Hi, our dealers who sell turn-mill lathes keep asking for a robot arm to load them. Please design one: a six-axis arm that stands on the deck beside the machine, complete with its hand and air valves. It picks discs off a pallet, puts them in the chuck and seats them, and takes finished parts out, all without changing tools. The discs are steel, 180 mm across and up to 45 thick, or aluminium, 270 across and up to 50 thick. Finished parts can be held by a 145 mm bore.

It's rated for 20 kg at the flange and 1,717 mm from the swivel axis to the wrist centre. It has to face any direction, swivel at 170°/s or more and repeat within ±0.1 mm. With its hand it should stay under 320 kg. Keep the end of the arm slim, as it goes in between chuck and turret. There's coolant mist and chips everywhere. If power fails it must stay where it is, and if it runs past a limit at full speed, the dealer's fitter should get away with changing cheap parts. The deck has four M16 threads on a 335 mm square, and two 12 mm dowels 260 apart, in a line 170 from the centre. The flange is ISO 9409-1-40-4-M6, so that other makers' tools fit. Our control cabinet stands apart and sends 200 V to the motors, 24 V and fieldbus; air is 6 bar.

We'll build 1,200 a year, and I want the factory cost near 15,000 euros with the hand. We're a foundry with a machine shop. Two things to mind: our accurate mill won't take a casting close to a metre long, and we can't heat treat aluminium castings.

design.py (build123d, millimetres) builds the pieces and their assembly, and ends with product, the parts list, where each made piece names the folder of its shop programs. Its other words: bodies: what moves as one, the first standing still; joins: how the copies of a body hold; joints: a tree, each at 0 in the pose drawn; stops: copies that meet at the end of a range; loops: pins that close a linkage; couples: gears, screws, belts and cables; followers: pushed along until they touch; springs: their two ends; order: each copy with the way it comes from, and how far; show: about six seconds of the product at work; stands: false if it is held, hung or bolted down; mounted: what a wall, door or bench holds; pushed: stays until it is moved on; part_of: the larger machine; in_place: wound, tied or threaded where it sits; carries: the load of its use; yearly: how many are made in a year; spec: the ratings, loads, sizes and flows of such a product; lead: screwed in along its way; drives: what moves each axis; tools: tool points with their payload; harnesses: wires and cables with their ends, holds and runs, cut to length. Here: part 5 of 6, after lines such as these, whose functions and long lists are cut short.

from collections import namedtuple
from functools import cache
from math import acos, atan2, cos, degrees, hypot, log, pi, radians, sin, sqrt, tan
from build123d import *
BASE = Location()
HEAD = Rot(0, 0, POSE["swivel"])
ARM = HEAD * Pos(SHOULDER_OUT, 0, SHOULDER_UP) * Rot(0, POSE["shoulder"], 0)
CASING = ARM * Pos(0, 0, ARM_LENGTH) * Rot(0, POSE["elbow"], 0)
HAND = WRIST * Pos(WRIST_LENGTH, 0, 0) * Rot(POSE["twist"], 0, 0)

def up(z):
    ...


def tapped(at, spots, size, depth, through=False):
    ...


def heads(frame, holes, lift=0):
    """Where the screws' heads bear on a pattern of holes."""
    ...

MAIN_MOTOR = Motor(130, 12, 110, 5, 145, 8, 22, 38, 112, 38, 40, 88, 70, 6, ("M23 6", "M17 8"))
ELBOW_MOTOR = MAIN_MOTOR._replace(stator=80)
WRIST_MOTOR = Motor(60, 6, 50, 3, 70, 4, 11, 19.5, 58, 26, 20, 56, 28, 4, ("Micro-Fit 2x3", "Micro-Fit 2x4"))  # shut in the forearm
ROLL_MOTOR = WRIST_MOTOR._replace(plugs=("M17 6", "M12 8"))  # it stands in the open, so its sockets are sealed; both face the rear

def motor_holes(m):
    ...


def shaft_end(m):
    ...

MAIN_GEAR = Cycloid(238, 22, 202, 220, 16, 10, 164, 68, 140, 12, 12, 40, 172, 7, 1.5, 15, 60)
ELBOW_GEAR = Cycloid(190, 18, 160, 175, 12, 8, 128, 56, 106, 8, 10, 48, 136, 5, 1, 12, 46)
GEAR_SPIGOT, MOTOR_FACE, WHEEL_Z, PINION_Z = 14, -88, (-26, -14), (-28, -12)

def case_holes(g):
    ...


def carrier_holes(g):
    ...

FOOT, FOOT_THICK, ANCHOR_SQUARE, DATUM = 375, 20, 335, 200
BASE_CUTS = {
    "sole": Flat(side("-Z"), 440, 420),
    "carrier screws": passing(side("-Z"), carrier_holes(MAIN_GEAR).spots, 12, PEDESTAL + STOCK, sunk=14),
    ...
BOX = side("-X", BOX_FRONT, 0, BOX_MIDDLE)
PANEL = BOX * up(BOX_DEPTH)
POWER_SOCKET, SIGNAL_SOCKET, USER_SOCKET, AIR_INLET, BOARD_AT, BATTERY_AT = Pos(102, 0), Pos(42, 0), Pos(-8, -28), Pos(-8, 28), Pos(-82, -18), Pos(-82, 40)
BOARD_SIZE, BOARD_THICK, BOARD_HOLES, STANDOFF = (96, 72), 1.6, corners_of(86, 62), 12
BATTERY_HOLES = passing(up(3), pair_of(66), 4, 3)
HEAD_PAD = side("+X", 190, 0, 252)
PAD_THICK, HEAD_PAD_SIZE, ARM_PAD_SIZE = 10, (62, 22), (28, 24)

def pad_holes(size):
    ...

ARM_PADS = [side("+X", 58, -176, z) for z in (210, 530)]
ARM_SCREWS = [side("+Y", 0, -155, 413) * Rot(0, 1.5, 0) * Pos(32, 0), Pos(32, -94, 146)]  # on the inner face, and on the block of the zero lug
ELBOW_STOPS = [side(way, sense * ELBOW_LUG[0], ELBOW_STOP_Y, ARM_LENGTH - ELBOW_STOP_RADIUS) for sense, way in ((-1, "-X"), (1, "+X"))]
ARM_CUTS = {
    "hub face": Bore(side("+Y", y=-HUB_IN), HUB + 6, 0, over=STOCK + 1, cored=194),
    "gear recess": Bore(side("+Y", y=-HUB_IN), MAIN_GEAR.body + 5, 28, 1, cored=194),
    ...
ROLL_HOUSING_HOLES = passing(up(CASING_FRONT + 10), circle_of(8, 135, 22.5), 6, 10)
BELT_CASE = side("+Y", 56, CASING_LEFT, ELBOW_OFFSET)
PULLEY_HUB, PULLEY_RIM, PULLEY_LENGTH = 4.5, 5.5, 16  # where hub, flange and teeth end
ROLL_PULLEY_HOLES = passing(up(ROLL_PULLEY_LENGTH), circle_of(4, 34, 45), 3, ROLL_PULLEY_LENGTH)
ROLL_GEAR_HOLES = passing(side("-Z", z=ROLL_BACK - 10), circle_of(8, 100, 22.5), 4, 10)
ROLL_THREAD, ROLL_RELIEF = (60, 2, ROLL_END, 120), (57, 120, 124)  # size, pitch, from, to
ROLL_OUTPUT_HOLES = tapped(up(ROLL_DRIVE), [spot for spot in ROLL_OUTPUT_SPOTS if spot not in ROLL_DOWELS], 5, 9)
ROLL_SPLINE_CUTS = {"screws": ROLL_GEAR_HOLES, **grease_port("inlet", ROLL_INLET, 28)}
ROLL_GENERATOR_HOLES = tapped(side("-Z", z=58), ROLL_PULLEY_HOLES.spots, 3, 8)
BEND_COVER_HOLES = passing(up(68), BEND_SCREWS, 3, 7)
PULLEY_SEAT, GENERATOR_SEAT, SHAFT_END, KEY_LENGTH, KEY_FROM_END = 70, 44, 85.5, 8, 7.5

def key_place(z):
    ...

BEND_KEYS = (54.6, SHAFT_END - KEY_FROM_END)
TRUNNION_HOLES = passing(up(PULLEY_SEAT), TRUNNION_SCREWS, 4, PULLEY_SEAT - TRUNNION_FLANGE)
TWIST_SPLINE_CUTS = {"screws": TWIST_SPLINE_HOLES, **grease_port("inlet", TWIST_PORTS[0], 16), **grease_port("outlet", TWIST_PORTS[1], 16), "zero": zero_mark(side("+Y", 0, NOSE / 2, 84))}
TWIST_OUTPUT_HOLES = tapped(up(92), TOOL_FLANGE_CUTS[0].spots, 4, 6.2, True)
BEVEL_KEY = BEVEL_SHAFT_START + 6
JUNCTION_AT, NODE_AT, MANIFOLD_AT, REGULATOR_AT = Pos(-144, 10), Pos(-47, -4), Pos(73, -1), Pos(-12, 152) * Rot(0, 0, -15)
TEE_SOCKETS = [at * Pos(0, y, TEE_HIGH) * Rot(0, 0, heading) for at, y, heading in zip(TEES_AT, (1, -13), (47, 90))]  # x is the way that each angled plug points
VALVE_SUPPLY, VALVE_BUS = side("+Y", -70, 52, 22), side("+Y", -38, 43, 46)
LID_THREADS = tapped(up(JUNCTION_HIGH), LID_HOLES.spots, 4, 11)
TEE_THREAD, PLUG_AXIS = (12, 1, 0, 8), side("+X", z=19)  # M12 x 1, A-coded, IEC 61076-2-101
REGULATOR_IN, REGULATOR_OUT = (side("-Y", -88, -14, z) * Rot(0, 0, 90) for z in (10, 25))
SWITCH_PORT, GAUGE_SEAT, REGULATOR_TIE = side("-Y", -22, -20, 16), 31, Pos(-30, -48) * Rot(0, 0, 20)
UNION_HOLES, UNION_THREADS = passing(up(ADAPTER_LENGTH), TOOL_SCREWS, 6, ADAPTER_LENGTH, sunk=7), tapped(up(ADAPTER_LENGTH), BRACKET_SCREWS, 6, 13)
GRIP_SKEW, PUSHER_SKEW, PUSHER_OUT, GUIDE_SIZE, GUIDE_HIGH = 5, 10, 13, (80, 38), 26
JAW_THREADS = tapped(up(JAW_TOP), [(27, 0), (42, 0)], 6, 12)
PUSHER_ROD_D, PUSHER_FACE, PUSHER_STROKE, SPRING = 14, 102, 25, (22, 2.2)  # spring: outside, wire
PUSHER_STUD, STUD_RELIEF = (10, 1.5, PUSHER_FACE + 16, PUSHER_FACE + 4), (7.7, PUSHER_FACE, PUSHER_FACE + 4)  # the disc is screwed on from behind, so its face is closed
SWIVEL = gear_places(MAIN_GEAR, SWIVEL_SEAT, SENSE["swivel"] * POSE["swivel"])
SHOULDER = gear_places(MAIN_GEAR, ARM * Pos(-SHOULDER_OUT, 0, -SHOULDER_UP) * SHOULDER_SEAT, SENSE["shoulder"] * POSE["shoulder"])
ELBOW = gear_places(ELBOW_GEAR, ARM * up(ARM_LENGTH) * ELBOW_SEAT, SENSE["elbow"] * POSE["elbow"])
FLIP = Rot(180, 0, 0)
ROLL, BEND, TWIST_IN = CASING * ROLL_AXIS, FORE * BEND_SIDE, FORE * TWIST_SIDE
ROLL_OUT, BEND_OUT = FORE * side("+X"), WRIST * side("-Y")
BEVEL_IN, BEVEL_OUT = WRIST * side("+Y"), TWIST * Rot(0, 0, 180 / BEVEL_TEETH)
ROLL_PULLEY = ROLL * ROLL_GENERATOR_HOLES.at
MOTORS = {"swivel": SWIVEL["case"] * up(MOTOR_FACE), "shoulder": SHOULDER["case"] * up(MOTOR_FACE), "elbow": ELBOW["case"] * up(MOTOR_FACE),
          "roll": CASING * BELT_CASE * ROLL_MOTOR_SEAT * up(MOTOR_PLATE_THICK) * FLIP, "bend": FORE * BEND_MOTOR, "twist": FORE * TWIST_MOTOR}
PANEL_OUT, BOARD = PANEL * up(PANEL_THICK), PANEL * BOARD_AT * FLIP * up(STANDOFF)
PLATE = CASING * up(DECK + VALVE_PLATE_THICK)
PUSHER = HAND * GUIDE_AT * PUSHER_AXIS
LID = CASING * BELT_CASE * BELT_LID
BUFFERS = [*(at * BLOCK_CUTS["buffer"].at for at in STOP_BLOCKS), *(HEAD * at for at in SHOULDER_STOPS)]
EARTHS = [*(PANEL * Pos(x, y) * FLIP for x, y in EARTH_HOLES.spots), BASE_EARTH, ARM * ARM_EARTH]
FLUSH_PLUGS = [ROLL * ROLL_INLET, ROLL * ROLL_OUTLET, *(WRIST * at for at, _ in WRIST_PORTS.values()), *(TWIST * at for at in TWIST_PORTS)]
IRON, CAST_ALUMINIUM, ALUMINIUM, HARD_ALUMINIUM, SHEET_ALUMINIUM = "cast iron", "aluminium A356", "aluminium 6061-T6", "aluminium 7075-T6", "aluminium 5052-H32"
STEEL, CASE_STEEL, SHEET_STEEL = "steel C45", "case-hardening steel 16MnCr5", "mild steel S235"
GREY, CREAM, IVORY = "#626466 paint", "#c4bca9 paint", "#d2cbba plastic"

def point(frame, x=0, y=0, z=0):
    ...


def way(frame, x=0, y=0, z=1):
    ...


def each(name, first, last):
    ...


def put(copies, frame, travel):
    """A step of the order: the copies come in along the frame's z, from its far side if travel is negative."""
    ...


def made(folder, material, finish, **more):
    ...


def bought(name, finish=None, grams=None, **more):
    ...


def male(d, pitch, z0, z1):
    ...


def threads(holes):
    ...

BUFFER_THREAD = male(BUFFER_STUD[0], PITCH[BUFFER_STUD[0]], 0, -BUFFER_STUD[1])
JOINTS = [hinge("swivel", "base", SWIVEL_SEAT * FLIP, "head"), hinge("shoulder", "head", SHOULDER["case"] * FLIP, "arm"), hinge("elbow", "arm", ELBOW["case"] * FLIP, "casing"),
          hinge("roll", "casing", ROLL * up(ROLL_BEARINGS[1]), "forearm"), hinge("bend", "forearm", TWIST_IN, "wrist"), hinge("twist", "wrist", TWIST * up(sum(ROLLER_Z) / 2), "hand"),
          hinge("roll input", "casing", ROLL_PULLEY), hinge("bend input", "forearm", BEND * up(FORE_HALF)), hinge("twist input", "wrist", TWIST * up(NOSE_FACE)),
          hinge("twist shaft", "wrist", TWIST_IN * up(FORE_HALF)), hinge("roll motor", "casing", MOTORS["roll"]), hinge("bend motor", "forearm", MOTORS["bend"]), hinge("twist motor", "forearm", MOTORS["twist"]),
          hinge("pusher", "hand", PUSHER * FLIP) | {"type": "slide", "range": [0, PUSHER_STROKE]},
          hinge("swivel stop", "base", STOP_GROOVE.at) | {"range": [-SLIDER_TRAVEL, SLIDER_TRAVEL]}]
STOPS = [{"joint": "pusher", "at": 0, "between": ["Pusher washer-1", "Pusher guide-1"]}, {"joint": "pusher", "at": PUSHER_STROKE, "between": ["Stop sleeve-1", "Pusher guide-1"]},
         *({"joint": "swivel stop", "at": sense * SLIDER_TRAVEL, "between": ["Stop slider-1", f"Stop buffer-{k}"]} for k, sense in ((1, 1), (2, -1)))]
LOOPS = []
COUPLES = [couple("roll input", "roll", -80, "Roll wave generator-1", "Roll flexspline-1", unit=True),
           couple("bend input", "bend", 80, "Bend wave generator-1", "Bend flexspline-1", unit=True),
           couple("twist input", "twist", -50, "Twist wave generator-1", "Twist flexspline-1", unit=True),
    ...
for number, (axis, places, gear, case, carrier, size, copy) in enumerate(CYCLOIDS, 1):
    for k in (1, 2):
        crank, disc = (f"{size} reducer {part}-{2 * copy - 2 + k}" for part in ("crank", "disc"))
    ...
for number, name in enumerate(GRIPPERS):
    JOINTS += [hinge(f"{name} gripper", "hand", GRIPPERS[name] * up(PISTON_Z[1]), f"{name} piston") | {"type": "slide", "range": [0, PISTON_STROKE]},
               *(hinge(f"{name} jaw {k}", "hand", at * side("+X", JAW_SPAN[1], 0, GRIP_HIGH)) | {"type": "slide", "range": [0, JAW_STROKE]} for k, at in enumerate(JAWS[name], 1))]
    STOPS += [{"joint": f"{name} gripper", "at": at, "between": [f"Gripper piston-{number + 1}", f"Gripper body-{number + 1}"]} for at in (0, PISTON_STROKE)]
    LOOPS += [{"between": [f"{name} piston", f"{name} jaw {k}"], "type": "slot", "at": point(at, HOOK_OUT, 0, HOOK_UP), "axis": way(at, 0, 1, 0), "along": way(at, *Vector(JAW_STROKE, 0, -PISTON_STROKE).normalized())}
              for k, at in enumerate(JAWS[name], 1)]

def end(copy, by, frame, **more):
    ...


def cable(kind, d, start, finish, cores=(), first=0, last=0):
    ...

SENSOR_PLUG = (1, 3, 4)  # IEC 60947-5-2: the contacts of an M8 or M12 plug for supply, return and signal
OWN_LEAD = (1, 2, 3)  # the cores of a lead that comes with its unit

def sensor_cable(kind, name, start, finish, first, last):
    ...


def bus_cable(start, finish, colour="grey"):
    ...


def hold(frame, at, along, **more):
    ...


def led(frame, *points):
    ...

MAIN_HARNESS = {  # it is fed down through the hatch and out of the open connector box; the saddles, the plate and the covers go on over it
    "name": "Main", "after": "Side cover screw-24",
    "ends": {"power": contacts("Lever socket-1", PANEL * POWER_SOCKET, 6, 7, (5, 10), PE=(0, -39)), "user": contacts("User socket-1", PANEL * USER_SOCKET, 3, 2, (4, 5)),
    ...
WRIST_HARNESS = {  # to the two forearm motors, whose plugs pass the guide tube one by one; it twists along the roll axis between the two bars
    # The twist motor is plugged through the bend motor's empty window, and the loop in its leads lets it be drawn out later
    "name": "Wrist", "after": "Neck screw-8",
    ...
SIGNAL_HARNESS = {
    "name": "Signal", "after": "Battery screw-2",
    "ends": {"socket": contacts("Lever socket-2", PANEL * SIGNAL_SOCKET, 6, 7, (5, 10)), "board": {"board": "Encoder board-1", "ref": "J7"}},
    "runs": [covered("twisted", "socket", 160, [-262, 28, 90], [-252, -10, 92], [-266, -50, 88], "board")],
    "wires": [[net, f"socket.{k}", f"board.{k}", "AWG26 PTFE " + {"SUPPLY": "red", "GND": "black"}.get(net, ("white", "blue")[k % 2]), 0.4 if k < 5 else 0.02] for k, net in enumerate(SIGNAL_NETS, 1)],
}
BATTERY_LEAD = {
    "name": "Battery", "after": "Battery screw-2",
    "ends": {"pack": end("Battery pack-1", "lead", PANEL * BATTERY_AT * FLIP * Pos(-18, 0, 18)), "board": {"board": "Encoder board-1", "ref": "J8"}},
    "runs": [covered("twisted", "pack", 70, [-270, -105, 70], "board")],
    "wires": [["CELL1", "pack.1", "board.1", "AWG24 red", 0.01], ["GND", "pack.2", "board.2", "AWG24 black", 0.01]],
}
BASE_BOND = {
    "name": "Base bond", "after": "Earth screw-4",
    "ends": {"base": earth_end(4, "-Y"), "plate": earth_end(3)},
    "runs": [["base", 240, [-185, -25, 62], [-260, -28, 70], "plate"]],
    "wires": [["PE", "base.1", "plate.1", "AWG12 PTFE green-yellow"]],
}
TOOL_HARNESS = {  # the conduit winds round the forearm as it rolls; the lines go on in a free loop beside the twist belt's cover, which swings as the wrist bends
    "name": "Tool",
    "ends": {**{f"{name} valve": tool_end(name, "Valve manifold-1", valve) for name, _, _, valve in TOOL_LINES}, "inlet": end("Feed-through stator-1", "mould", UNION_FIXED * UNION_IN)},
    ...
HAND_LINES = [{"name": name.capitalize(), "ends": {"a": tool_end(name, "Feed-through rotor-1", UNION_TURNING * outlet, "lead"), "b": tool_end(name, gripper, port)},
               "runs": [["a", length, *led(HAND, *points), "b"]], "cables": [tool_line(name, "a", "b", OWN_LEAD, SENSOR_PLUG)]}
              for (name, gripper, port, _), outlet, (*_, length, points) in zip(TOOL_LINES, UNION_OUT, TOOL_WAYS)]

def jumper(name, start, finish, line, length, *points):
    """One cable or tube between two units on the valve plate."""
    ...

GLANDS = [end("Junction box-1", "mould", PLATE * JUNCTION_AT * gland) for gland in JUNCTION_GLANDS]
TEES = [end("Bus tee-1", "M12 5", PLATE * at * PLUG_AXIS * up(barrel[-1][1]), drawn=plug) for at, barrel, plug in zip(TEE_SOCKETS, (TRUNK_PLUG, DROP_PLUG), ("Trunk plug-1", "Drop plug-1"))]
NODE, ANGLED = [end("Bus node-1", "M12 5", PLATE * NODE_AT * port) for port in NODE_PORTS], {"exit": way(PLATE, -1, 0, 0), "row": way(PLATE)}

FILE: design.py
HARNESSES = [
    SIGNAL_HARNESS, BATTERY_LEAD, BASE_BOND, WRIST_HARNESS, MAIN_HARNESS, TOOL_HARNESS, *HAND_LINES,
    {"name": "Trunk", "ends": {"a": GLANDS[0], "b": TEES[0] | {"keyed": "labelled sleeves"}}, "cables": [bus_cable("a", "b")],
     "holds": {"tie": hold(PLATE * REGULATOR_AT * REGULATOR_TIE, (0, 0, 6), (1, 0, 0), tie="Regulator-1")},
     "runs": [["a", 340, *led(PLATE, (-244, -5, 24), (-250, 55, 24), (-208, 104, 20), (-130, 110, 10)), "tie", 170, *led(PLATE, (0, 122, 12), (26, 118, 42), (12, 88, 68)), "b"]]},
    jumper("Node drop", GLANDS[1], NODE[0] | ANGLED, bus_cable("a", "b"), 260, (-234, 36, 18), (-226, 82, 20), (-185, 102, 22), (-130, 90, 20)),
    jumper("Valve bus", TEES[1], end("Valve manifold-1", "M12 5", PLATE * MANIFOLD_AT * VALVE_BUS), bus_cable("a", "b", "green"), 178, (-70, 96, 72), (-30, 110, 62), (15, 112, 50)),
    jumper("Switch", end("Regulator-1", "lead", PLATE * REGULATOR_AT * SWITCH_PORT), NODE[1], sensor_cable("3x0.14 cable, black", "pressure", "a", "b", OWN_LEAD, SENSOR_PLUG), 45),
    jumper("Valve air", end("Regulator-1", "fitting", PLATE * REGULATOR_AT * REGULATOR_OUT), end("Valve manifold-1", "fitting", PLATE * MANIFOLD_AT * VALVE_SUPPLY), cable("PU hose 8x5, black", 8, "a", "b"),
           200, (-102, 130, 28), (-75, 108, 33), (-30, 104, 35), (-2, 84, 28)),
]

product = {
    "name": "Six-axis machine tending arm, 20 kg",
    "yearly": 1200,
    "pieces": {
        "Base": made("base", IRON, GREY),
        "Stop slider": made("stop_slider", STEEL, "zinc steel"),
        "Stop keeper": made("stop_keeper", SHEET_STEEL, GREY),
        "Stop block": made("stop_block", STEEL, GREY),
        "Turning head": made("turning_head", IRON, GREY),
        "Long hatch cover": made("long_hatch_cover", SHEET_ALUMINIUM, GREY),
        "Short hatch cover": made("short_hatch_cover", SHEET_ALUMINIUM, GREY),
        "Clamp hanger": made("clamp_hanger", ALUMINIUM, "aluminium"),
        "Swivel motor seat": made("swivel_motor_seat", IRON, GREY),
        "Input gear": made("input_gear", CASE_STEEL, "steel"),
        "Connector box": made("connector_box", CAST_ALUMINIUM, GREY),
        "Connector plate": made("connector_plate", SHEET_STEEL, GREY),
        "Encoder board": made("encoder_board", "FR4", "green plastic"),
        "Lower arm": made("lower_arm", IRON, GREY),
        "Elbow casing": made("elbow_casing", CAST_ALUMINIUM, GREY),
        "Roll housing": made("roll_housing", ALUMINIUM, GREY),
        "Roll shaft": made("roll_shaft", STEEL, "blackened steel", threads=[male(*ROLL_THREAD)]),
        "Guide tube": made("guide_tube", "stainless steel 304", "stainless steel"),
        "Roll pulley": made("roll_pulley", ALUMINIUM, "aluminium"),
        "Belt case": made("belt_case", CAST_ALUMINIUM, GREY),
        "Belt lid": made("belt_lid", SHEET_ALUMINIUM, GREY),
        "Roll motor plate": made("roll_motor_plate", SHEET_STEEL, "zinc steel"),
        "Roll motor pulley": made("roll_motor_pulley", ALUMINIUM, "aluminium"),
        "Pulley flange": made("pulley_flange", SHEET_ALUMINIUM, "aluminium"),
        "Forearm": made("forearm", CAST_ALUMINIUM, GREY),
        "Wrist body": made("wrist_body", CAST_ALUMINIUM, GREY),
        "Clamp hub": made("clamp_hub", STEEL, "steel"),
        "Bend input cover": made("bend_input_cover", ALUMINIUM, "aluminium"),
        "Bend input shaft": made("bend_input_shaft", STEEL, "steel"),
        "Trunnion": made("trunnion", STEEL, "blackened steel"),
        "Trunnion shim": made("trunnion_shim", "steel DC01", "steel"),
        "Driving bevel shaft": made("driving_bevel_shaft", STEEL, "steel"),
        "Wrist pulley": made("wrist_pulley", ALUMINIUM, "aluminium"),
        "Bevel holder": made("bevel_holder", ALUMINIUM, GREY),
        "Driven bevel shaft": made("driven_bevel_shaft", STEEL, "steel"),
        "Tool flange": made("tool_flange", STEEL, "blackened steel"),
        "Wrist motor plate": made("wrist_motor_plate", SHEET_STEEL, "zinc steel"),
        "Wrist motor pulley": made("wrist_motor_pulley", ALUMINIUM, "aluminium"),
        "Side cover": made("side_cover", CAST_ALUMINIUM, GREY),
        "Rear cover": made("rear_cover", CAST_ALUMINIUM, GREY),
        "Valve plate": made("valve_plate", SHEET_ALUMINIUM, CREAM),
        "Gripper bracket": made("gripper_bracket", ALUMINIUM, "aluminium"),
        "Long finger": made("long_finger", HARD_ALUMINIUM, "aluminium"),
        "Short finger": made("short_finger", HARD_ALUMINIUM, "aluminium"),
        "Pusher guide": made("pusher_guide", ALUMINIUM, "aluminium"),
        "Pusher rod": made("pusher_rod", "stainless steel 303", "stainless steel", threads=[male(*PUSHER_STUD)]),
        "Stop sleeve": made("stop_sleeve", "stainless steel 303", "stainless steel"),
        "Pusher spring": made("pusher_spring", "stainless steel 304", "stainless steel"),
        "Pusher disc": made("pusher_disc", "acetal (POM)", "black plastic"),
        "Arm cover": made("arm_cover", SHEET_STEEL, GREY),
        "Glide foil": bought("self-adhesive glide foil, polyamide 1 mm, cut from the roll", "white plastic", 260, material="PA6", flexible=True),
        "Rim seal": bought("lip seal strip 5 x 7.5 NBR, cut to length", "black rubber", 36, material="rubber NBR"),
        "Keeper screw": bought("ISO4762 M6x16"),
        "Stop block screw": bought("ISO4762 M12x50"),
        "Stop buffer": bought("steel crush buffer 32 x 50 with stud M8 x 10, 1200 J in 32 mm, 40 kN at most", "#4c4e50 paint", 100, material=SHEET_STEEL, threads=[BUFFER_THREAD]),
        "Elbow buffer": bought("steel crush buffer 25 x 25 with stud M8 x 10, 300 J in 14 mm, 23 kN at most", "#4c4e50 paint", 38, material=SHEET_STEEL, threads=[BUFFER_THREAD]),
        "Loom clamp": bought("twin saddle clamp 16 and 14 mm, polyamide", "black plastic", 12, material="PA6"),
        "Loom clamp screw": bought("ISO4762 M6x30"),
        "Hatch screw": bought("ISO4762 M4x10"),
        "Power loom grommet": bought("slit rubber grommet 16 x 21 x 3", "black rubber", 2, material="rubber NBR"),
        "Signal loom grommet": bought("slit rubber grommet 14 x 21 x 3", "black rubber", 2, material="rubber NBR"),
        "Hanger screw": bought("ISO4762 M5x12"),
        "Clamp screw": bought("ISO4762 M5x14"),
        "Input seal": bought("oil seal DIN 3760 50 x 72 x 9 FKM", "black rubber", 24, material="rubber FKM"),
        "Main reducer case": bought("cycloidal reducer 1600 N m, ratio 134", GREY, 6100),
        "Main reducer carrier": bought("cycloidal reducer 1600 N m, ratio 134", "steel", 8600, threads=threads(carrier_holes(MAIN_GEAR))),
        "Main reducer crank": bought("cycloidal reducer 1600 N m, ratio 134", "steel", 590),
        "Main reducer disc": bought("cycloidal reducer 1600 N m, ratio 134", "blackened steel", 1900),
        "Main reducer bearing": bought("cycloidal reducer 1600 N m, ratio 134", "chrome", 560),
        "Main reducer seal": bought("cycloidal reducer 1600 N m, ratio 134", "black rubber", 45, material="rubber NBR"),
        "Main reducer O-ring": bought("ORING 197x3"),
        "Seat O-ring": bought("ORING 175x3"),
        "Swivel case screw": bought("ISO4762 M10x65"),
        "Swivel carrier screw": bought("ISO4762 M12x65"),
        "Anchor washer": bought("ISO7089 M16", GREY),
        "Anchor bolt": bought("anchor bolt M16 of the deck, socket head", "blackened steel", 110, threads=[male(16, 2, 0, -FOOT_THICK - 3)], hosted=True),
        "Grease plug": bought("screw plug DIN 908 M8 with seal", "zinc steel", 5, threads=[male(8, 1.25, 0, -8)]),
        "Main motor stator": bought("AC servo motor 2 kW 200 V, 12.7 N m, to 4500 rpm, 24 V brake, absolute encoder", "black paint", 6200),
        "Main motor rotor": bought("AC servo motor 2 kW 200 V, 12.7 N m, to 4500 rpm, 24 V brake, absolute encoder", "steel", 2500, threads=threads(shaft_end(MAIN_MOTOR))),
        "Main motor brake": bought("AC servo motor 2 kW 200 V, 12.7 N m, to 4500 rpm, 24 V brake, absolute encoder", "black paint", 1700),
        "Main motor encoder": bought("AC servo motor 2 kW 200 V, 12.7 N m, to 4500 rpm, 24 V brake, absolute encoder", "black plastic", 400),
        "Input gear screw": bought("ISO4762 M6x50"),
        "Main motor screw": bought("ISO4762 M8x25"),
        "Box screw": bought("ISO4762 M6x20"),
        "Lever socket": bought("heavy-duty panel socket 16 B with locking lever and coding pins, modular, 250 V, 8 poles 40 A, 34 poles 10 A, and a leading earth contact for 6 mm2 on its frame", "light grey paint", 240),
        "Socket screw": bought("ISO4762 M4x8"),
        "User socket": bought("round panel socket M20, 6 poles", "nickel", 40, threads=[male(20, 1, 0, -16)]),
        "User socket nut": bought("thin nut M20 x 1", "nickel", 6, threads=[male(20, 1, 0, 4) | {"male": False}]),
        "Air inlet": bought("bulkhead push-in union M14 for 8 mm tube", "nickel", 28, threads=[male(14, 1, 0, -16)]),
        "Air inlet nut": bought("thin nut M14 x 1", "nickel", 6, threads=[male(14, 1, 0, 4) | {"male": False}]),
        "Standoff": bought("hexagon spacer M3 x 12, male and female", "brass", 2, threads=[male(3, 0.5, 0, -4), *threads(tapped(up(STANDOFF), [(0, 0)], 3, 7))]),
        "Board screw": bought("ISO4762 M3x6"),
        "Toothed washer": bought("toothed lock washer DIN 6797 A 5.3", "zinc steel", material="spring steel"),
        "Earth screw": bought("ISO4762 M5x6"),
        "Battery pack": bought("encoder backup battery pack 3.6 V 4 Ah, primary lithium, fused, with lead", "black plastic", 45),
        "Battery screw": bought("ISO4762 M4x8"),
        "Plate screw": bought("ISO4762 M5x14"),
        "Shoulder case screw": bought("ISO4762 M10x40"),
        "Head pad": bought("urethane buffer 62 x 22 x 10 with steel sleeves", "black rubber", 18),
        "Pad screw": bought("ISO4762 M5x10"),
        "Hose clamp": bought("saddle clamp 35 mm, polyamide", "black plastic", 19, material="PA6"),
        "Shoulder carrier screw": bought("ISO4762 M12x65"),
        "Arm pad": bought("urethane buffer 28 x 24 x 10 with steel sleeve", "black rubber", 9),
        "Elbow reducer case": bought("cycloidal reducer 600 N m, ratio 124", GREY, 2900),
        "Elbow reducer carrier": bought("cycloidal reducer 600 N m, ratio 124", "steel", 3600, threads=threads(carrier_holes(ELBOW_GEAR))),
        "Elbow reducer crank": bought("cycloidal reducer 600 N m, ratio 124", "steel", 400),
        "Elbow reducer disc": bought("cycloidal reducer 600 N m, ratio 124", "blackened steel", 700),
        "Elbow reducer bearing": bought("cycloidal reducer 600 N m, ratio 124", "chrome", 300),
        "Elbow reducer seal": bought("cycloidal reducer 600 N m, ratio 124", "black rubber", 45, material="rubber NBR"),
        "Elbow reducer O-ring": bought("ORING 155x3"),
        "Elbow case screw": bought("ISO4762 M8x30"),
        "Lug screw": bought("ISO4762 M8x10"),
        "Elbow motor stator": bought("AC servo motor 850 W 200 V, 5.4 N m, to 4500 rpm, 24 V brake, absolute encoder", "black paint", 3900),
        "Elbow motor rotor": bought("AC servo motor 850 W 200 V, 5.4 N m, to 4500 rpm, 24 V brake, absolute encoder", "steel", 1700, threads=threads(shaft_end(ELBOW_MOTOR))),
        "Elbow motor brake": bought("AC servo motor 850 W 200 V, 5.4 N m, to 4500 rpm, 24 V brake, absolute encoder", "black paint", 1500),
        "Elbow motor encoder": bought("AC servo motor 850 W 200 V, 5.4 N m, to 4500 rpm, 24 V brake, absolute encoder", "black plastic", 400),
        "Hose gland": bought("slit, barbed 30 degree rubber bush for 35 mm hose in a 48 mm bore", "black rubber", 22, material="rubber NBR"),
        "Bearing 32912 outer ring": bought("taper roller bearing 32912, 60 x 85 x 17", "steel", 190),
        "Bearing 32912 inner ring": bought("taper roller bearing 32912, 60 x 85 x 17", "steel", 95),
        "Roll seal": bought("oil seal DIN 3760 90 x 105 x 6 NBR", "black rubber", 35, material="rubber NBR"),
        "Bearing nut": bought("self-locking bearing nut KM12, M60 x 2", "blackened steel", 160, threads=[male(60, 2, 0, 11) | {"male": False}]),
        "Roll circular spline": bought("hollow strain wave reducer size 25, ratio 80", "steel", 850, threads=threads(ROLL_SPLINE_CUTS["inlet"])),
        "Roll flexspline": bought("hollow strain wave reducer size 25, ratio 80", "blackened steel", 210, threads=threads(ROLL_OUTPUT_HOLES)),
        "Roll wave generator": bought("hollow strain wave reducer size 25, ratio 80", "steel", 330, threads=threads(ROLL_GENERATOR_HOLES)),
        "Roll input bearing 6809": bought("hollow strain wave reducer size 25, ratio 80", "chrome", 40),
        "Roll input bearing 6806": bought("hollow strain wave reducer size 25, ratio 80", "chrome", 24),
        "Roll reducer screw": bought("ISO4762 M4x20"),
        "Roll output screw": bought("ISO4762 M5x16"),
        "Output dowel": bought("hardened dowel pin ISO 8734 5 m6 x 10", "steel", 2, material="steel C45"),
        "Roll pulley screw": bought("ISO4762 M3x20"),
        "Roll housing screw": bought("ISO4762 M6x20"),
        "Belt case screw": bought("ISO4762 M5x16"),
        "Roll motor stator": bought("AC servo motor 200 W 200 V, 0.64 N m, to 6000 rpm, 24 V brake, absolute encoder, IP67 with round sockets", "black paint", 700),
        "Roll motor rotor": bought("AC servo motor 200 W 200 V, 0.64 N m, to 6000 rpm, 24 V brake, absolute encoder, IP67 with round sockets", "steel", 250, threads=threads(shaft_end(ROLL_MOTOR))),
        "Roll motor brake": bought("AC servo motor 200 W 200 V, 0.64 N m, to 6000 rpm, 24 V brake, absolute encoder, IP67 with round sockets", "black paint", 490),
        "Roll motor encoder": bought("AC servo motor 200 W 200 V, 0.64 N m, to 6000 rpm, 24 V brake, absolute encoder, IP67 with round sockets", "black plastic", 110),
        "Wrist motor stator": bought("AC servo motor 200 W 200 V, 0.64 N m, to 6000 rpm, 24 V brake, absolute encoder", "black paint", 700),
        "Wrist motor rotor": bought("AC servo motor 200 W 200 V, 0.64 N m, to 6000 rpm, 24 V brake, absolute encoder", "steel", 250, threads=threads(shaft_end(WRIST_MOTOR))),
        "Wrist motor brake": bought("AC servo motor 200 W 200 V, 0.64 N m, to 6000 rpm, 24 V brake, absolute encoder", "black paint", 450),
        "Wrist motor encoder": bought("AC servo motor 200 W 200 V, 0.64 N m, to 6000 rpm, 24 V brake, absolute encoder", "black plastic", 100),
        "Wrist motor screw": bought("ISO4762 M4x10"),
        "End screw": bought("ISO4762 M4x10"),
        "Motor plate screw": bought("ISO4762 M4x12"),
        "Roll belt": bought("toothed belt S4.5M, 6 wide, 396 long", "black rubber", 12, material="rubber CR"),
        "Belt lid screw": bought("ISO4762 M4x10"),
        "Elbow carrier screw": bought("ISO4762 M10x35"),
        "Bearing 6808 outer ring": bought("ball bearing 6808-2RS C3, 40 x 52 x 7", "steel", 23),
        "Bearing 6808 inner ring": bought("ball bearing 6808-2RS C3, 40 x 52 x 7", "steel", 10),
        "Wrist seal": bought("oil seal 42 x 52 x 6 NBR", "black rubber", 17, material="rubber NBR"),
        "Bearing 6812 outer ring": bought("ball bearing 6812 C3, 60 x 78 x 10", "steel", 72),
        "Bearing 6812 inner ring": bought("ball bearing 6812 C3, 60 x 78 x 10", "steel", 32),
        "Bend seal": bought("oil seal 62 x 78 x 5 NBR", "black rubber", 22, material="rubber NBR"),
        "Bend circular spline": bought("strain wave gear set size 20, ratio 80, long cup", "steel", 280),
        "Bend flexspline": bought("strain wave gear set size 20, ratio 80, long cup", "blackened steel", 45),
        "Bend output screw": bought("ISO4762 M5x16"),
        "Bearing 6901 outer ring": bought("ball bearing 6901-2RZ, 12 x 24 x 6", "steel", 7),
        "Bearing 6901 inner ring": bought("ball bearing 6901-2RZ, 12 x 24 x 6", "steel", 3),
        "Bearing 686 outer ring": bought("ball bearing 686-2Z, 6 x 13 x 5", "steel", 2),
        "Bearing 686 inner ring": bought("ball bearing 686-2Z, 6 x 13 x 5", "steel", 1),
        "Shaft circlip": bought("circlip DIN 471 10 x 1", "blackened steel", material="spring steel"),
        "Bend input seal": bought("oil seal 16 x 24 x 3 NBR", "black rubber", 2, material="rubber NBR"),
        "Trunnion seal": bought("oil seal 16 x 22 x 3 NBR", "black rubber", 1, material="rubber NBR"),
        "Driving bevel gear": bought("spiral mitre gear m1.5, 20 teeth, right hand, case-hardened and ground, bore 10 with keyway", "steel", 32, material=CASE_STEEL),
        "Driven bevel gear": bought("spiral mitre gear m1.5, 20 teeth, left hand, case-hardened and ground, bore 10 with keyway", "steel", 32, material=CASE_STEEL),
        "Small circlip": bought("circlip DIN 472 24 x 1.2", "blackened steel", 2, material="spring steel"),
        "Key": bought("parallel key DIN 6885 A 3 x 3 x 8", "steel", material="steel C45"),
        "Bend wave generator": bought("strain wave gear set size 20, ratio 80, long cup", "steel", 90),
        "End washer": bought("washer 4.3 x 15 x 1.2", "zinc steel", 2, material="mild steel S235"),
        "Bend reducer screw": bought("ISO4762 M3x20"),
        "Shim": bought("shim washer 12 x 16 x 0.2, picked from a set in steps of 0.02", "steel", material="spring steel"),
        "Trunnion screw": bought("ISO4762 M4x12"),
        "Twist wave generator": bought("strain wave reducer size 20, ratio 50, long cup, with crossed roller bearing and lip seal", "steel", 100),
        "Twist circular spline": bought("strain wave reducer size 20, ratio 50, long cup, with crossed roller bearing and lip seal", GREY, 720, threads=[*threads(TWIST_SPLINE_CUTS["inlet"]), *threads(TWIST_SPLINE_CUTS["outlet"])]),
        "Twist flexspline": bought("strain wave reducer size 20, ratio 50, long cup, with crossed roller bearing and lip seal", "blackened steel", 380, threads=threads(TWIST_OUTPUT_HOLES)),
        "Twist roller bearing": bought("strain wave reducer size 20, ratio 50, long cup, with crossed roller bearing and lip seal", "chrome", 84),
        "Twist seal": bought("strain wave reducer size 20, ratio 50, long cup, with crossed roller bearing and lip seal", "black rubber", 12, material="rubber NBR"),
        "Flush plug": bought("set screw ISO 4026 M6 x 6, with sealant", "zinc steel", 1, threads=[male(6, 1, -0.5, -6.5)]),
        "Twist reducer screw": bought("ISO4762 M4x45"),
        "Tool flange screw": bought("ISO4762 M4x10"),
        "Bend belt": bought("toothed belt S4.5M, 8 wide, 653 long", "black rubber", 12, material="rubber CR"),
        "Twist belt": bought("toothed belt S4.5M, 8 wide, 518 long", "black rubber", 12, material="rubber CR"),
        "Neck screw": bought("ISO4762 M6x20"),
        "Side cover screw": bought("ISO4762 M4x12"),
        "Grommet": bought("slit rubber grommet 15 x 36 x 5", "black rubber", 5, material="rubber NBR"),
        "Rear cover screw": bought("ISO4762 M5x12"),
        "Valve plate screw": bought("ISO4762 M6x16"),
        "Junction box": bought("terminal box 132 x 80 x 54 IP65 with three glands", IVORY, 260, threads=threads(LID_THREADS)),
        "Junction box screw": bought("ISO4762 M4x8"),
        "Bus tee": bought("coupled pair of fieldbus tees M12 with terminator", "#a83a34 plastic", 90, threads=[{**male(*TEE_THREAD), "from": point(at), "to": point(at, z=TEE_THREAD[3])} for at in TEE_SOCKETS]),
        "Trunk plug": bought("screened field plug M12, 5 poles, with angle piece", "#d9cdbd plastic", 60, threads=[male(*TEE_THREAD) | {"male": False}]),
        "Drop plug": bought("angled field plug M12, 5 poles", "#9aa48e plastic", 30, threads=[male(*TEE_THREAD) | {"male": False}]),
        "Bus tee screw": bought("ISO4762 M4x25"),
        "Bus node": bought("fieldbus node 24 V IP67", IVORY, 200),
        "Bus node screw": bought("ISO4762 M4x35"),
        "Valve manifold": bought("valve manifold 24 V, five 5/2 valves, with sensor inputs", IVORY, 1150),
        "Valve manifold screw": bought("ISO4762 M4x12"),
        "Regulator": bought("miniature air regulator 0 to 8 bar with pressure switch and bracket", "black plastic", 190, threads=[male(10, 1, GAUGE_SEAT, GAUGE_SEAT - 9) | {"male": False}]),
        "Regulator screw": bought("ISO4762 M4x8"),
        "Gauge": bought("pressure gauge 23 mm, M10 x 1", "white plastic", 20, threads=[male(10, 1, 0, -7)]),
        "Short clamp screw": bought("ISO4762 M5x12"),
        "Conduit holder": bought("ring holder for 35 mm conduit, polyamide", "black plastic", 22, material="PA6"),
        "Feed-through rotor": bought("rotary feed-through for ISO 9409-1-40, four air ways 10 bar, six slip rings 24 V 1 A", "aluminium", 320, threads=threads(UNION_THREADS)),
        "Feed-through stator": bought("rotary feed-through for ISO 9409-1-40, four air ways 10 bar, six slip rings 24 V 1 A", "aluminium", 290),
        "Dowel": bought("ISO2338 6x12"),
        "Adapter screw": bought("ISO4762 M6x25"),
        "Bracket screw": bought("ISO4762 M6x25"),
        "Gripper body": bought("three-jaw gripper 114 with double-acting air cylinder 70 and wedge hooks, 5 mm a jaw, 6 bar, 1800 N, pressure-holding valve and jaw sensor", "#8d8a6c paint", 1250),
        "Gripper piston": bought("three-jaw gripper 114 with double-acting air cylinder 70 and wedge hooks, 5 mm a jaw, 6 bar, 1800 N, pressure-holding valve and jaw sensor", "steel", 180),
        "Gripper jaw": bought("three-jaw gripper 114 with double-acting air cylinder 70 and wedge hooks, 5 mm a jaw, 6 bar, 1800 N, pressure-holding valve and jaw sensor", "steel", 100, threads=threads(JAW_THREADS)),
        "Gripper dowel": bought("ISO2338 6x20"),
        "Gripper screw": bought("ISO4762 M6x50"),
        "Finger screw": bought("ISO4762 M6x20"),
        "Grip pad": bought("serrated gripper pad 10 mm, hardened, with stud M5", "blackened steel", 4, threads=[male(5, 0.8, 0, -8)]),
        "Guide screw": bought("ISO4762 M5x30"),
        "Pusher washer": bought("washer 6.4 x 20 x 2", "zinc steel", 4, material="mild steel S235"),
        "Pusher washer screw": bought("ISO4762 M6x14"),
        "Junction lid": bought("lid of terminal box 132 x 80", IVORY, 60),
        "Lid screw": bought("ISO4762 M4x16"),
        "Cover screw": bought("ISO4762 M4x10"),
    },
    "bodies": {
        "base": ["Base-1", "Glide foil-1", "Rim seal-1", "Stop keeper-1", *each("Keeper screw", 1, 3), *each("Stop block", 1, 2), *each("Stop block screw", 1, 2), *each("Stop buffer", 1, 2), "Loom clamp-1", "Loom clamp screw-1",
            "Main reducer carrier-1", *each("Swivel carrier screw", 1, 12), *each("Anchor washer", 1, 4), *each("Anchor bolt", 1, 4),
            "Connector box-1", *each("Box screw", 1, 4), "Connector plate-1", *each("Lever socket", 1, 2), *each("Socket screw", 1, 8), "User socket-1", "User socket nut-1", "Air inlet-1",
            "Air inlet nut-1", *each("Standoff", 1, 4), "Encoder board-1", *each("Board screw", 1, 4), "Battery pack-1", *each("Battery screw", 1, 2),
            *each("Toothed washer", 1, 4), *each("Earth screw", 1, 4), *each("Plate screw", 1, 6)],
        "swivel stop": ["Stop slider-1"],
        "head": ["Turning head-1", "Loom clamp-2", "Loom clamp screw-2", "Long hatch cover-1", "Short hatch cover-1", *each("Hatch screw", 1, 6), "Power loom grommet-1", "Signal loom grommet-1", "Clamp hanger-1",
            *each("Hanger screw", 1, 2), *each("Clamp screw", 1, 2), "Swivel motor seat-1", "Seat O-ring-1", *each("Input seal", 1, 2),
            *each("Main reducer case", 1, 2), *each("Main reducer bearing", 1, 4), *each("Main reducer seal", 1, 2), *each("Main reducer O-ring", 1, 2), *each("Swivel case screw", 1, 16),
            *each("Grease plug", 1, 4), *each("Main motor stator", 1, 2), *each("Main motor brake", 1, 2), *each("Main motor encoder", 1, 2), *each("Main motor screw", 1, 8),
            *each("Shoulder case screw", 1, 16), "Head pad-1", *each("Stop buffer", 3, 4), *each("Pad screw", 1, 2), "Hose clamp-1"],
        "swivel motor": ["Main motor rotor-1", "Input gear-1", "Input gear screw-1"],
        "swivel crank 1": ["Main reducer crank-1"],
        "swivel crank 2": ["Main reducer crank-2"],
        "swivel disc 1": ["Main reducer disc-1"],
        "swivel disc 2": ["Main reducer disc-2"],
        "arm": [*each("Clamp screw", 3, 6), "Main reducer carrier-2", *each("Pad screw", 3, 4), *each("Hose clamp", 2, 3), "Lower arm-1", *each("Shoulder carrier screw", 1, 12),
            *each("Arm pad", 1, 2), *each("Elbow buffer", 1, 2), *each("Lug screw", 2, 3), "Toothed washer-5", "Earth screw-5", "Elbow reducer carrier-1", *each("Elbow carrier screw", 1, 8), "Arm cover-1", *each("Cover screw", 1, 6)],
        "shoulder crank 1": ["Main reducer crank-3"],
        "shoulder crank 2": ["Main reducer crank-4"],
        "shoulder disc 1": ["Main reducer disc-3"],
        "shoulder disc 2": ["Main reducer disc-4"],
        "shoulder motor": ["Main motor rotor-2", "Input gear-2", "Input gear screw-2"],
        "casing": ["Input seal-3", *each("Grease plug", 5, 6), *each("Main motor screw", 9, 12), "Conduit holder-1", "Elbow casing-1", "Elbow reducer case-1", *each("Elbow reducer bearing", 1, 2),
            "Elbow reducer seal-1", "Elbow reducer O-ring-1", *each("Elbow case screw", 1, 12), "Elbow motor stator-1", "Elbow motor brake-1", "Elbow motor encoder-1", "Hose gland-1",
            "Roll housing-1", *each("Bearing 32912 outer ring", 1, 2), "Roll seal-1", "Roll circular spline-1", "Roll input bearing 6809-1", *each("Roll reducer screw", 1, 8),
            *each("Roll housing screw", 1, 8), "Belt case-1", *each("Belt case screw", 1, 4), "Roll motor stator-1", "Roll motor brake-1", "Roll motor encoder-1", "Roll motor plate-1",
            *each("Wrist motor screw", 1, 4), *each("Motor plate screw", 1, 4), "Roll belt-1", "Rear cover-1", "Grommet-1", *each("Rear cover screw", 1, 6), "Valve plate-1",
            *each("Valve plate screw", 1, 4), "Junction box-1", *each("Junction box screw", 1, 2), "Bus tee-1", *each("Bus tee screw", 1, 2), "Trunk plug-1", "Drop plug-1", "Bus node-1", *each("Bus node screw", 1, 2),
            "Valve manifold-1", *each("Valve manifold screw", 1, 4), "Regulator-1", *each("Regulator screw", 1, 2), "Gauge-1", *each("Short clamp screw", 1, 2), "Junction lid-1",
            *each("Lid screw", 1, 4), "Lug screw-1", "Belt lid-1", *each("Belt lid screw", 1, 4), *each("Flush plug", 1, 2)],
        "elbow crank 1": ["Elbow reducer crank-1"],
        "elbow crank 2": ["Elbow reducer crank-2"],
        "elbow disc 1": ["Elbow reducer disc-1"],
        "elbow disc 2": ["Elbow reducer disc-2"],
        "elbow motor": ["Input gear-3", "Input gear screw-3", "Elbow motor rotor-1"],
        "forearm": [*each("Clamp screw", 7, 8), "Hose clamp-4", *each("Bearing 32912 inner ring", 1, 2), "Roll shaft-1", "Bearing nut-1", "Guide tube-1", "Roll flexspline-1",
            "Roll input bearing 6806-1", *each("Roll output screw", 1, 8), *each("Output dowel", 1, 2), *each("Wrist motor stator", 1, 2), *each("Wrist motor brake", 1, 2), *each("Wrist motor encoder", 1, 2),
            *each("Wrist motor screw", 5, 12), *each("Motor plate screw", 5, 12), "Forearm-1", "Bearing 6808 inner ring-1", "Bearing 6812 inner ring-1", "Bend circular spline-1", "Bend input seal-1", "Trunnion seal-1", "Trunnion shim-1",
            "Bend input cover-1", *each("Bearing 6901 outer ring", 1, 3), "Small circlip-1", *each("Bend reducer screw", 1, 16), "Trunnion-1", *each("Trunnion screw", 1, 4),
            *each("Wrist motor plate", 1, 2), "Bend belt-1", "Twist belt-1", *each("Neck screw", 1, 8), *each("Side cover", 1, 2), *each("Side cover screw", 1, 24)],
        "roll input": ["Roll wave generator-1", "Roll pulley-1", *each("Roll pulley screw", 1, 4)],
        "roll motor": ["Roll motor rotor-1", "Roll motor pulley-1", "Pulley flange-1", "End screw-1"],
        "wrist": ["Wrist body-1", "Bearing 6808 outer ring-1", "Wrist seal-1", "Bend flexspline-1", *each("Bend output screw", 1, 6),
            *each("Bearing 6901 outer ring", 4, 5), "Bevel holder-1", "Twist circular spline-1", "Twist roller bearing-1", *each("Twist reducer screw", 1, 8),
            "Bearing 6812 outer ring-1", "Bend seal-1", *each("Output dowel", 3, 4), "Clamp hub-1", "Bearing 686 outer ring-1", "Twist seal-1", *each("Flush plug", 3, 7), "Feed-through stator-1"],
        "bend input": ["End screw-2", "Bearing 6901 inner ring-1", "Bearing 686 inner ring-1", "Bend input shaft-1", *each("Key", 1, 2), "Bend wave generator-1", "Shaft circlip-1", "End washer-1", "Wrist pulley-1"],
        "twist shaft": ["End screw-3", *each("Bearing 6901 inner ring", 2, 3), "Key-3", "End washer-2", "Driving bevel shaft-1", *each("Shim", 1, 2), "Wrist pulley-2",
            "Driving bevel gear-1", "Key-5", "End washer-4", "End screw-7"],

        "twist input": ["End screw-4", *each("Bearing 6901 inner ring", 4, 5), "Key-4", "End washer-3", "Driven bevel shaft-1", *each("Shim", 3, 4), "Twist wave generator-1",
            "Driven bevel gear-1", "Key-6", "End washer-5", "End screw-8"],
        "hand": ["Twist flexspline-1", "Tool flange-1", *each("Tool flange screw", 1, 8), "Feed-through rotor-1", *each("Dowel", 1, 2), *each("Adapter screw", 1, 4), "Gripper bracket-1", *each("Bracket screw", 1, 4),
            *each("Gripper body", 1, 2), "Gripper dowel-1", *each("Gripper screw", 1, 6), "Pusher guide-1", *each("Guide screw", 1, 4), "Pusher spring-1"],
        "bend motor": ["Wrist motor rotor-1", "Pulley flange-2", "End screw-5", "Wrist motor pulley-1"],
        "twist motor": ["Wrist motor rotor-2", "Pulley flange-3", "End screw-6", "Wrist motor pulley-2"],
        "lower piston": ["Gripper piston-1"],
        "lower jaw 1": ["Gripper jaw-1", "Long finger-1", *each("Finger screw", 1, 2), "Grip pad-1", "Grip pad-4"],
        "lower jaw 2": ["Gripper jaw-2", "Long finger-2", *each("Finger screw", 3, 4), "Grip pad-2", "Grip pad-5"],
        "lower jaw 3": ["Gripper jaw-3", "Long finger-3", *each("Finger screw", 5, 6), "Grip pad-3", "Grip pad-6"],
        "upper piston": ["Gripper piston-2"],
        "upper jaw 1": ["Gripper jaw-4", *each("Finger screw", 7, 8), "Short finger-1"],
        "upper jaw 2": ["Gripper jaw-5", *each("Finger screw", 9, 10), "Short finger-2"],
        "upper jaw 3": ["Gripper jaw-6", *each("Finger screw", 11, 12), "Short finger-3"],
        "pusher": ["Pusher rod-1", "Pusher washer-1", "Pusher washer screw-1", "Stop sleeve-1", "Pusher disc-1"],
    },
    "joins": [  # all screws take thread locker, and the faces of the covers and the wrist liquid gasket; neither is drawn or listed
        ["Glide foil-1", "Base-1", "glue"], ["Rim seal-1", "Base-1", "glue"], ["Input seal-1", "Swivel motor seat-1", "press"], ["Input seal-2", "Turning head-1", "press"],
        ["Input seal-3", "Elbow casing-1", "press"], ["Hose gland-1", "Elbow casing-1", "press"], ["Bearing 32912 outer ring-1", "Roll housing-1", "press"],
        ["Roll seal-1", "Roll housing-1", "press"], ["Bearing 32912 inner ring-1", "Roll shaft-1", "press"], ["Bearing 32912 outer ring-2", "Roll housing-1", "press"],
        ["Bearing 32912 inner ring-2", "Roll shaft-1", "press"], ["Guide tube-1", "Roll shaft-1", "press"], ["Output dowel-1", "Roll shaft-1", "press"], ["Output dowel-2", "Roll shaft-1", "press"],
        ["Bearing 6808 outer ring-1", "Wrist body-1", "press"], ["Wrist seal-1", "Wrist body-1", "press"], ["Bearing 6812 outer ring-1", "Wrist body-1", "press"],
        ["Bend seal-1", "Wrist body-1", "press"], ["Output dowel-3", "Wrist body-1", "press"], ["Output dowel-4", "Wrist body-1", "press"], ["Small circlip-1", "Bend input cover-1", "snap"],
        ["Bearing 6901 inner ring-1", "Bend input shaft-1", "press"], ["Key-1", "Bend input shaft-1", "press"], ["Key-2", "Bend input shaft-1", "press"],
        ["Shaft circlip-1", "Bend input shaft-1", "snap"], ["Bearing 686 inner ring-1", "Bend input shaft-1", "press"], ["Bearing 6901 inner ring-2", "Driving bevel shaft-1", "press"],
        ["Bearing 6901 inner ring-3", "Driving bevel shaft-1", "press"], ["Key-3", "Driving bevel shaft-1", "press"], ["Bearing 6901 inner ring-4", "Driven bevel shaft-1", "press"],
        ["Bearing 6901 inner ring-5", "Driven bevel shaft-1", "press"], ["Key-4", "Driven bevel shaft-1", "press"], ["Dowel-1", "Tool flange-1", "press"],
        ["Dowel-2", "Gripper bracket-1", "press"], ["Gripper dowel-1", "Gripper bracket-1", "press"], ["Stop sleeve-1", "Pusher rod-1", "glue"],
        ["Key-5", "Driving bevel shaft-1", "press"], ["Key-6", "Driven bevel shaft-1", "press"], ["Bend input seal-1", "Bend input cover-1", "press"], ["Trunnion seal-1", "Trunnion-1", "press"],
        ["Bearing 6808 inner ring-1", "Trunnion-1", "press"],
    ],
    "joints": JOINTS,
    "stops": STOPS,
    "loops": LOOPS,
    "followers": [{"joint": "swivel stop", "between": ["Stop slider-1", "Turning head-1"], "pushed": True}],
    "couples": COUPLES,
    "drives": [  # rated: motor torque x ratio x efficiency (0.85 cycloidal, 0.72 belt and strain wave); peak: what motor and reducer bear for seconds
        {"joint": "swivel", "by": ["Main motor stator-1", "Main motor rotor-1"], "rated": 1400, "peak": 3200, "speed": 197, "brake": True},
        {"joint": "shoulder", "by": ["Main motor stator-2", "Main motor rotor-2"], "rated": 1400, "peak": 3200, "speed": 175, "brake": True},
        {"joint": "elbow", "by": ["Elbow motor stator-1", "Elbow motor rotor-1"], "rated": 560, "peak": 1400, "speed": 187, "brake": True},
        {"joint": "roll", "by": ["Roll motor stator-1", "Roll motor rotor-1"], "rated": 42, "peak": 120, "speed": 400, "brake": True},
        {"joint": "bend", "by": ["Wrist motor stator-1", "Wrist motor rotor-1"], "rated": 42, "peak": 96, "speed": 400, "brake": True},
        {"joint": "twist", "by": ["Wrist motor stator-2", "Wrist motor rotor-2"], "rated": 25, "peak": 70, "speed": 600, "brake": True, "with": "bend"},
        {"joint": "lower gripper", "by": ["Gripper body-1", "Gripper piston-1"], "rated": 1800, "peak": 1800, "speed": 100},
        {"joint": "upper gripper", "by": ["Gripper body-2", "Gripper piston-2"], "rated": 1800, "peak": 1800, "speed": 100},
    ],
    "tools": [{"on": "Tool flange-1", "at": point(HAND), "payload_kg": 20}],
    "springs": [{"copy": "Pusher spring-1", "from": ["hand", point(PUSHER, z=GUIDE_SIZE[0] / 2)], "to": ["pusher", point(PUSHER, z=PUSHER_FACE)]}],
    "harnesses": HARNESSES,
    "order": [
        {"group": "turning unit", "steps": [
            {"put": ["Base-1"]},
            put(["Glide foil-1"], BASE, 180),
            put(["Rim seal-1"], BASE, 15),
            put(["Stop slider-1"], BASE, 20),
            put(["Stop keeper-1"], BASE, 30),
            put(each("Keeper screw", 1, 3), BASE, 25),
            put(each("Stop block", 1, 2), BASE, 20),
            put(each("Stop block screw", 1, 2), BASE, 65),
            *(put([f"Stop buffer-{k}"], BUFFERS[k - 1], 12) for k in (1, 2)),
            put(["Toothed washer-4"], BASE, 10),
            put(["Earth screw-4"], BASE, 11),
            {"group": "head", "steps": [
                {"put": ["Turning head-1"]},
                {"group": "motor seat", "steps": [
                    {"put": ["Swivel motor seat-1"]},
                    put(["Input seal-1"], SWIVEL["case"], 90),
                    put(["Seat O-ring-1"], SWIVEL["case"], -20),
                    put(each("Grease plug", 1, 2), MOTORS["swivel"], -15),
                    {"group": "swivel motor", "steps": [
                        {"put": ["Main motor stator-1", "Main motor rotor-1", "Main motor brake-1", "Main motor encoder-1"]},
                        put(["Input gear-1"], MOTORS["swivel"], 45),
                        put(["Input gear screw-1"], SWIVEL["input"] * up(PINION_Z[1]), 55),
                    ]},
                    put(["@swivel motor"], MOTORS["swivel"], -100),
                    put(each("Main motor screw", 1, 4), MOTORS["swivel"], -220),
                ]},
                put(["@motor seat"], SWIVEL["case"], 280),
                {"group": "swivel reducer", "steps": [
                    {"put": ["Main reducer case-1", "Main reducer carrier-1", *each("Main reducer crank", 1, 2), *each("Main reducer disc", 1, 2), *each("Main reducer bearing", 1, 2), "Main reducer seal-1"]},
                    put(["Main reducer O-ring-1"], SWIVEL["case"], -30),
                ]},
                put(["@swivel reducer"], SWIVEL["case"], 60),
                put(each("Swivel case screw", 1, 16), heads(SWIVEL["case"], case_holes(MAIN_GEAR))[0], 70),
            ]},
            put(["@head"], BASE, 170),
            put(each("Swivel carrier screw", 1, 12), heads(BASE, BASE_CUTS["carrier screws"])[0], 45),
        ]},
        {"put": ["@turning unit"]},
        *({"put": [f"Anchor {part}-{k}"], "path": [[0, 0, 60], [x, y, 0]]} for part in ("washer", "bolt") for k, (x, y) in enumerate(BASE_CUTS["anchors"].spots, 1)),
        put(["Connector box-1"], BOX, 40),
        put(each("Box screw", 1, 4), BOX, 25),
        {"group": "connector plate", "steps": [
            {"put": ["Connector plate-1"]},
            put(each("Lever socket", 1, 2), BOX, 20),
            put(each("Socket screw", 1, 8), BOX, 13),
            put(["User socket-1"], BOX, 20),
            put(["User socket nut-1"], BOX, -16),
            put(["Air inlet-1"], BOX, 20),
            put(["Air inlet nut-1"], BOX, -16),
            put(each("Standoff", 1, 4), BOARD, 8),
            put(["Encoder board-1"], BOARD, 10),
            put(each("Board screw", 1, 4), BOARD, 11),
            put(each("Toothed washer", 1, 3), BOARD, 10),
            put(each("Earth screw", 1, 3), BOARD, 11),
            put(["Battery pack-1"], BOARD, 25),
            put(each("Battery screw", 1, 2), heads(PANEL * BATTERY_AT * FLIP, BATTERY_HOLES)[0], 13),
        ]},
        put(["Input seal-2"], SHOULDER["case"], -30),
        {"group": "shoulder reducer", "steps": [
            {"put": ["Main reducer case-2", "Main reducer carrier-2", *each("Main reducer crank", 3, 4), *each("Main reducer disc", 3, 4), *each("Main reducer bearing", 3, 4), "Main reducer seal-2"]},
            put(["Main reducer O-ring-2"], SHOULDER["case"], -30),
        ]},
        put(["@shoulder reducer"], SHOULDER["case"], 60),
        put(each("Shoulder case screw", 1, 16), heads(SHOULDER["case"], case_holes(MAIN_GEAR))[0], 45),
        put(each("Grease plug", 3, 4), MOTORS["shoulder"], -220),
        {"group": "shoulder motor", "steps": [
            {"put": ["Main motor stator-2", "Main motor rotor-2", "Main motor brake-2", "Main motor encoder-2"]},
            put(["Input gear-2"], MOTORS["shoulder"], 45),
            put(["Input gear screw-2"], SHOULDER["input"] * up(PINION_Z[1]), 55),
        ]},
        put(["@shoulder motor"], MOTORS["shoulder"], -100),
        put(each("Main motor screw", 5, 8), MOTORS["shoulder"], -220),
        put(["Head pad-1"], HEAD * HEAD_PAD, 15),
        put(each("Pad screw", 1, 2), heads(HEAD * HEAD_PAD, pad_holes(HEAD_PAD_SIZE))[0], 15),
        *(put([f"Stop buffer-{k}"], BUFFERS[k - 1], 12) for k in (3, 4)),
        put(["Lower arm-1"], SHOULDER["case"], 80),
        put(each("Shoulder carrier screw", 1, 12), heads(ARM, ARM_CUTS["shoulder screws"])[0], 70),
        put(each("Arm pad", 1, 2), ARM * ARM_PADS[0], 15),
        put(each("Pad screw", 3, 4), ARM * ARM_PADS[0], 15),
        *(put([f"Elbow buffer-{k}"], ARM * at, 12) for k, at in enumerate(ELBOW_STOPS, 1)),
        *(put([f"Lug screw-{k}"], ARM * at, 15) for k, at in enumerate(ARM_SCREWS, 2)),
        put(["Toothed washer-5"], EARTHS[4], 10),
        put(["Earth screw-5"], EARTHS[4], 11),
        {"group": "elbow", "steps": [
            {"put": ["Elbow casing-1"]},
            put(["Lug screw-1"], CASING, 15),
            put(["Input seal-3"], ELBOW["case"], -30),
            {"group": "elbow reducer", "steps": [
                {"put": ["Elbow reducer case-1", "Elbow reducer carrier-1", *each("Elbow reducer crank", 1, 2), *each("Elbow reducer disc", 1, 2), *each("Elbow reducer bearing", 1, 2), "Elbow reducer seal-1"]},
                put(["Elbow reducer O-ring-1"], ELBOW["case"], -30),
            ]},
            put(["@elbow reducer"], ELBOW["case"], 60),
            put(each("Elbow case screw", 1, 12), heads(ELBOW["case"], case_holes(ELBOW_GEAR))[0], 35),
            put(each("Grease plug", 5, 6), MOTORS["elbow"], -220),
            {"group": "elbow motor", "steps": [
                {"put": ["Elbow motor stator-1", "Elbow motor rotor-1", "Elbow motor brake-1", "Elbow motor encoder-1"]},
                put(["Input gear-3"], MOTORS["elbow"], 45),
                put(["Input gear screw-3"], ELBOW["input"] * up(PINION_Z[1]), 55),
            ]},
            put(["@elbow motor"], MOTORS["elbow"], -100),
            put(each("Main motor screw", 9, 12), MOTORS["elbow"], -220),
            put(["Hose gland-1"], ELBOW["case"], 25),
            {"group": "roll unit", "steps": [
                {"put": ["Roll housing-1"]},
                put(["Bearing 32912 outer ring-1", "Bearing 32912 inner ring-1"], ROLL, 40),
                put(["Roll seal-1"], ROLL, 15),
                put(["Roll shaft-1"], ROLL, 105),
                put(["Bearing 32912 outer ring-2", "Bearing 32912 inner ring-2"], ROLL, -45),
                put(["Bearing nut-1"], ROLL, -30),
                put(["Guide tube-1"], ROLL, -25),
                put(each("Output dowel", 1, 2), ROLL, -20),
                put(["Roll circular spline-1", "Roll flexspline-1", "Roll wave generator-1", "Roll input bearing 6809-1", "Roll input bearing 6806-1"], ROLL, -75),
                put(each("Roll reducer screw", 1, 8), heads(ROLL, ROLL_GEAR_HOLES)[0], 25),
                put(each("Roll output screw", 1, 8), heads(ROLL_OUT, ROLL_OUTPUT_HOLES, 8)[0], 125),
                *(put([f"Flush plug-{k}"], FLUSH_PLUGS[k - 1], 12) for k in (1, 2)),
                put(["Roll pulley-1"], ROLL, -25),
                put(each("Roll pulley screw", 1, 4), heads(ROLL_PULLEY, ROLL_PULLEY_HOLES)[0], 25),
            ]},
            put(["@roll unit"], ROLL, 160),
            put(each("Roll housing screw", 1, 8), heads(ROLL, ROLL_HOUSING_HOLES)[0], 25),
            put(["Belt case-1"], CASING * BELT_CASE, 30),
            put(each("Belt case screw", 1, 4), CASING * BELT_CASE, 21),
            {"group": "roll motor", "steps": [
                {"put": ["Roll motor stator-1", "Roll motor rotor-1", "Roll motor brake-1", "Roll motor encoder-1"]},
                put(["Roll motor plate-1"], MOTORS["roll"], 25),
                put(each("Wrist motor screw", 1, 4), heads(MOTORS["roll"], motor_holes(ROLL_MOTOR))[0], 15),
                put(["Roll motor pulley-1"], MOTORS["roll"], 20),
            ]},
            put(["@roll motor"], MOTORS["roll"], -40),
            put(each("Motor plate screw", 1, 4), MOTORS["roll"] * FLIP, 17),
            {"put": ["Roll belt-1"], "in_place": "wound"},
            {"put": ["Pulley flange-1"], "path": [way(LID, z=5), way(LID, 3, 0, 0), way(LID, z=25)]},
            put(["End screw-1"], LID, 35),
            put(["Belt lid-1"], LID, 15),
            put(each("Belt lid screw", 1, 4), LID, 15),
        ]},
        put(["@elbow"], ELBOW["case"], -40),
        put(each("Elbow carrier screw", 1, 8), heads(ARM, ARM_CUTS["elbow screws"])[0], 40),
        {"group": "forearm", "steps": [
            {"put": ["Forearm-1"]},
            {"group": "wrist body", "steps": [
                {"put": ["Wrist body-1"]},
                put(["Bearing 6808 outer ring-1", "Bearing 6808 inner ring-1"], TWIST_IN, 20),
                put(["Wrist seal-1"], TWIST_IN, 12),
                put(each("Output dowel", 3, 4), BEND, 30),
                put(["Bearing 6812 outer ring-1", "Bearing 6812 inner ring-1"], BEND, 20),
                put(["Bend seal-1"], BEND, 12),
                *(put([f"Flush plug-{k}"], FLUSH_PLUGS[k - 1], 12) for k in (3, 4, 5)),
            ]},
            put(["@wrist body"], ROLL, 110),
            put(["Bend circular spline-1", "Bend flexspline-1"], BEND, 45),
            put(["Clamp hub-1"], BEND, 45),
            put(each("Bend output screw", 1, 6), BEND, 50),
            {"group": "bend input", "steps": [
                {"put": ["Bend input cover-1"]},
                put(["Bearing 6901 outer ring-1", "Bearing 6901 inner ring-1"], BEND, -15),
                put(["Small circlip-1"], BEND, -8),
                put(["Bend input seal-1"], BEND, -8),
                put(["Bend input shaft-1"], BEND, -30),
                put(["Key-1"], BEND * key_place(BEND_KEYS[0]), 4),
                put(["Key-2"], BEND * key_place(BEND_KEYS[1]), 4),
                put(["Bend wave generator-1"], BEND, -15),
                put(["Shaft circlip-1"], BEND, -14),
                put(["Bearing 686 outer ring-1", "Bearing 686 inner ring-1"], BEND, -8),
            ]},
            put(["@bend input"], BEND, 30),
            put(each("Bend reducer screw", 1, 16), heads(BEND, BEND_COVER_HOLES)[0], 25),
            {"group": "trunnion", "steps": [
                {"put": ["Trunnion-1"]},
                put(["Trunnion seal-1"], TWIST_IN, 15),
                {"group": "driving bevel shaft", "steps": [
                    {"put": ["Driving bevel shaft-1"]},
                    put(["Bearing 6901 outer ring-2", "Bearing 6901 inner ring-2"], BEVEL_IN, -20),
                    put(["Shim-1"], BEVEL_IN, -15),
                    put(["Key-5"], BEVEL_IN * key_place(BEVEL_KEY), 4),
                    put(["Driving bevel gear-1"], BEVEL_IN, -15),
                    put(["End washer-4"], BEVEL_IN, -5),
                    put(["End screw-7"], BEVEL_IN, -15),
                ]},
                put(["@driving bevel shaft"], BEVEL_IN, -70),
                put(["Shim-2"], TWIST_IN, 30),
                put(["Bearing 6901 outer ring-3", "Bearing 6901 inner ring-3"], TWIST_IN, 30),
                put(["Key-3"], BEVEL_IN * key_place(SHAFT_END - KEY_FROM_END), 4),
                put(["Trunnion shim-1"], TWIST_IN, -70),
            ]},
            put(["@trunnion"], TWIST_IN, 65),
            put(each("Trunnion screw", 1, 4), heads(TWIST_IN, TRUNNION_HOLES)[0], 17),
            put(["Wrist pulley-1"], BEND, 20),
            put(["End washer-1"], BEND * up(PULLEY_SEAT + PULLEY_LENGTH), 5),
            put(["End screw-2"], BEND * up(PULLEY_SEAT + PULLEY_LENGTH) * up(1.2), 15),
            put(["Wrist pulley-2"], BEVEL_IN, 20),
            put(["End washer-2"], BEVEL_IN * up(PULLEY_SEAT + PULLEY_LENGTH), 5),
            put(["End screw-3"], BEVEL_IN * up(PULLEY_SEAT + PULLEY_LENGTH) * up(1.2), 15),
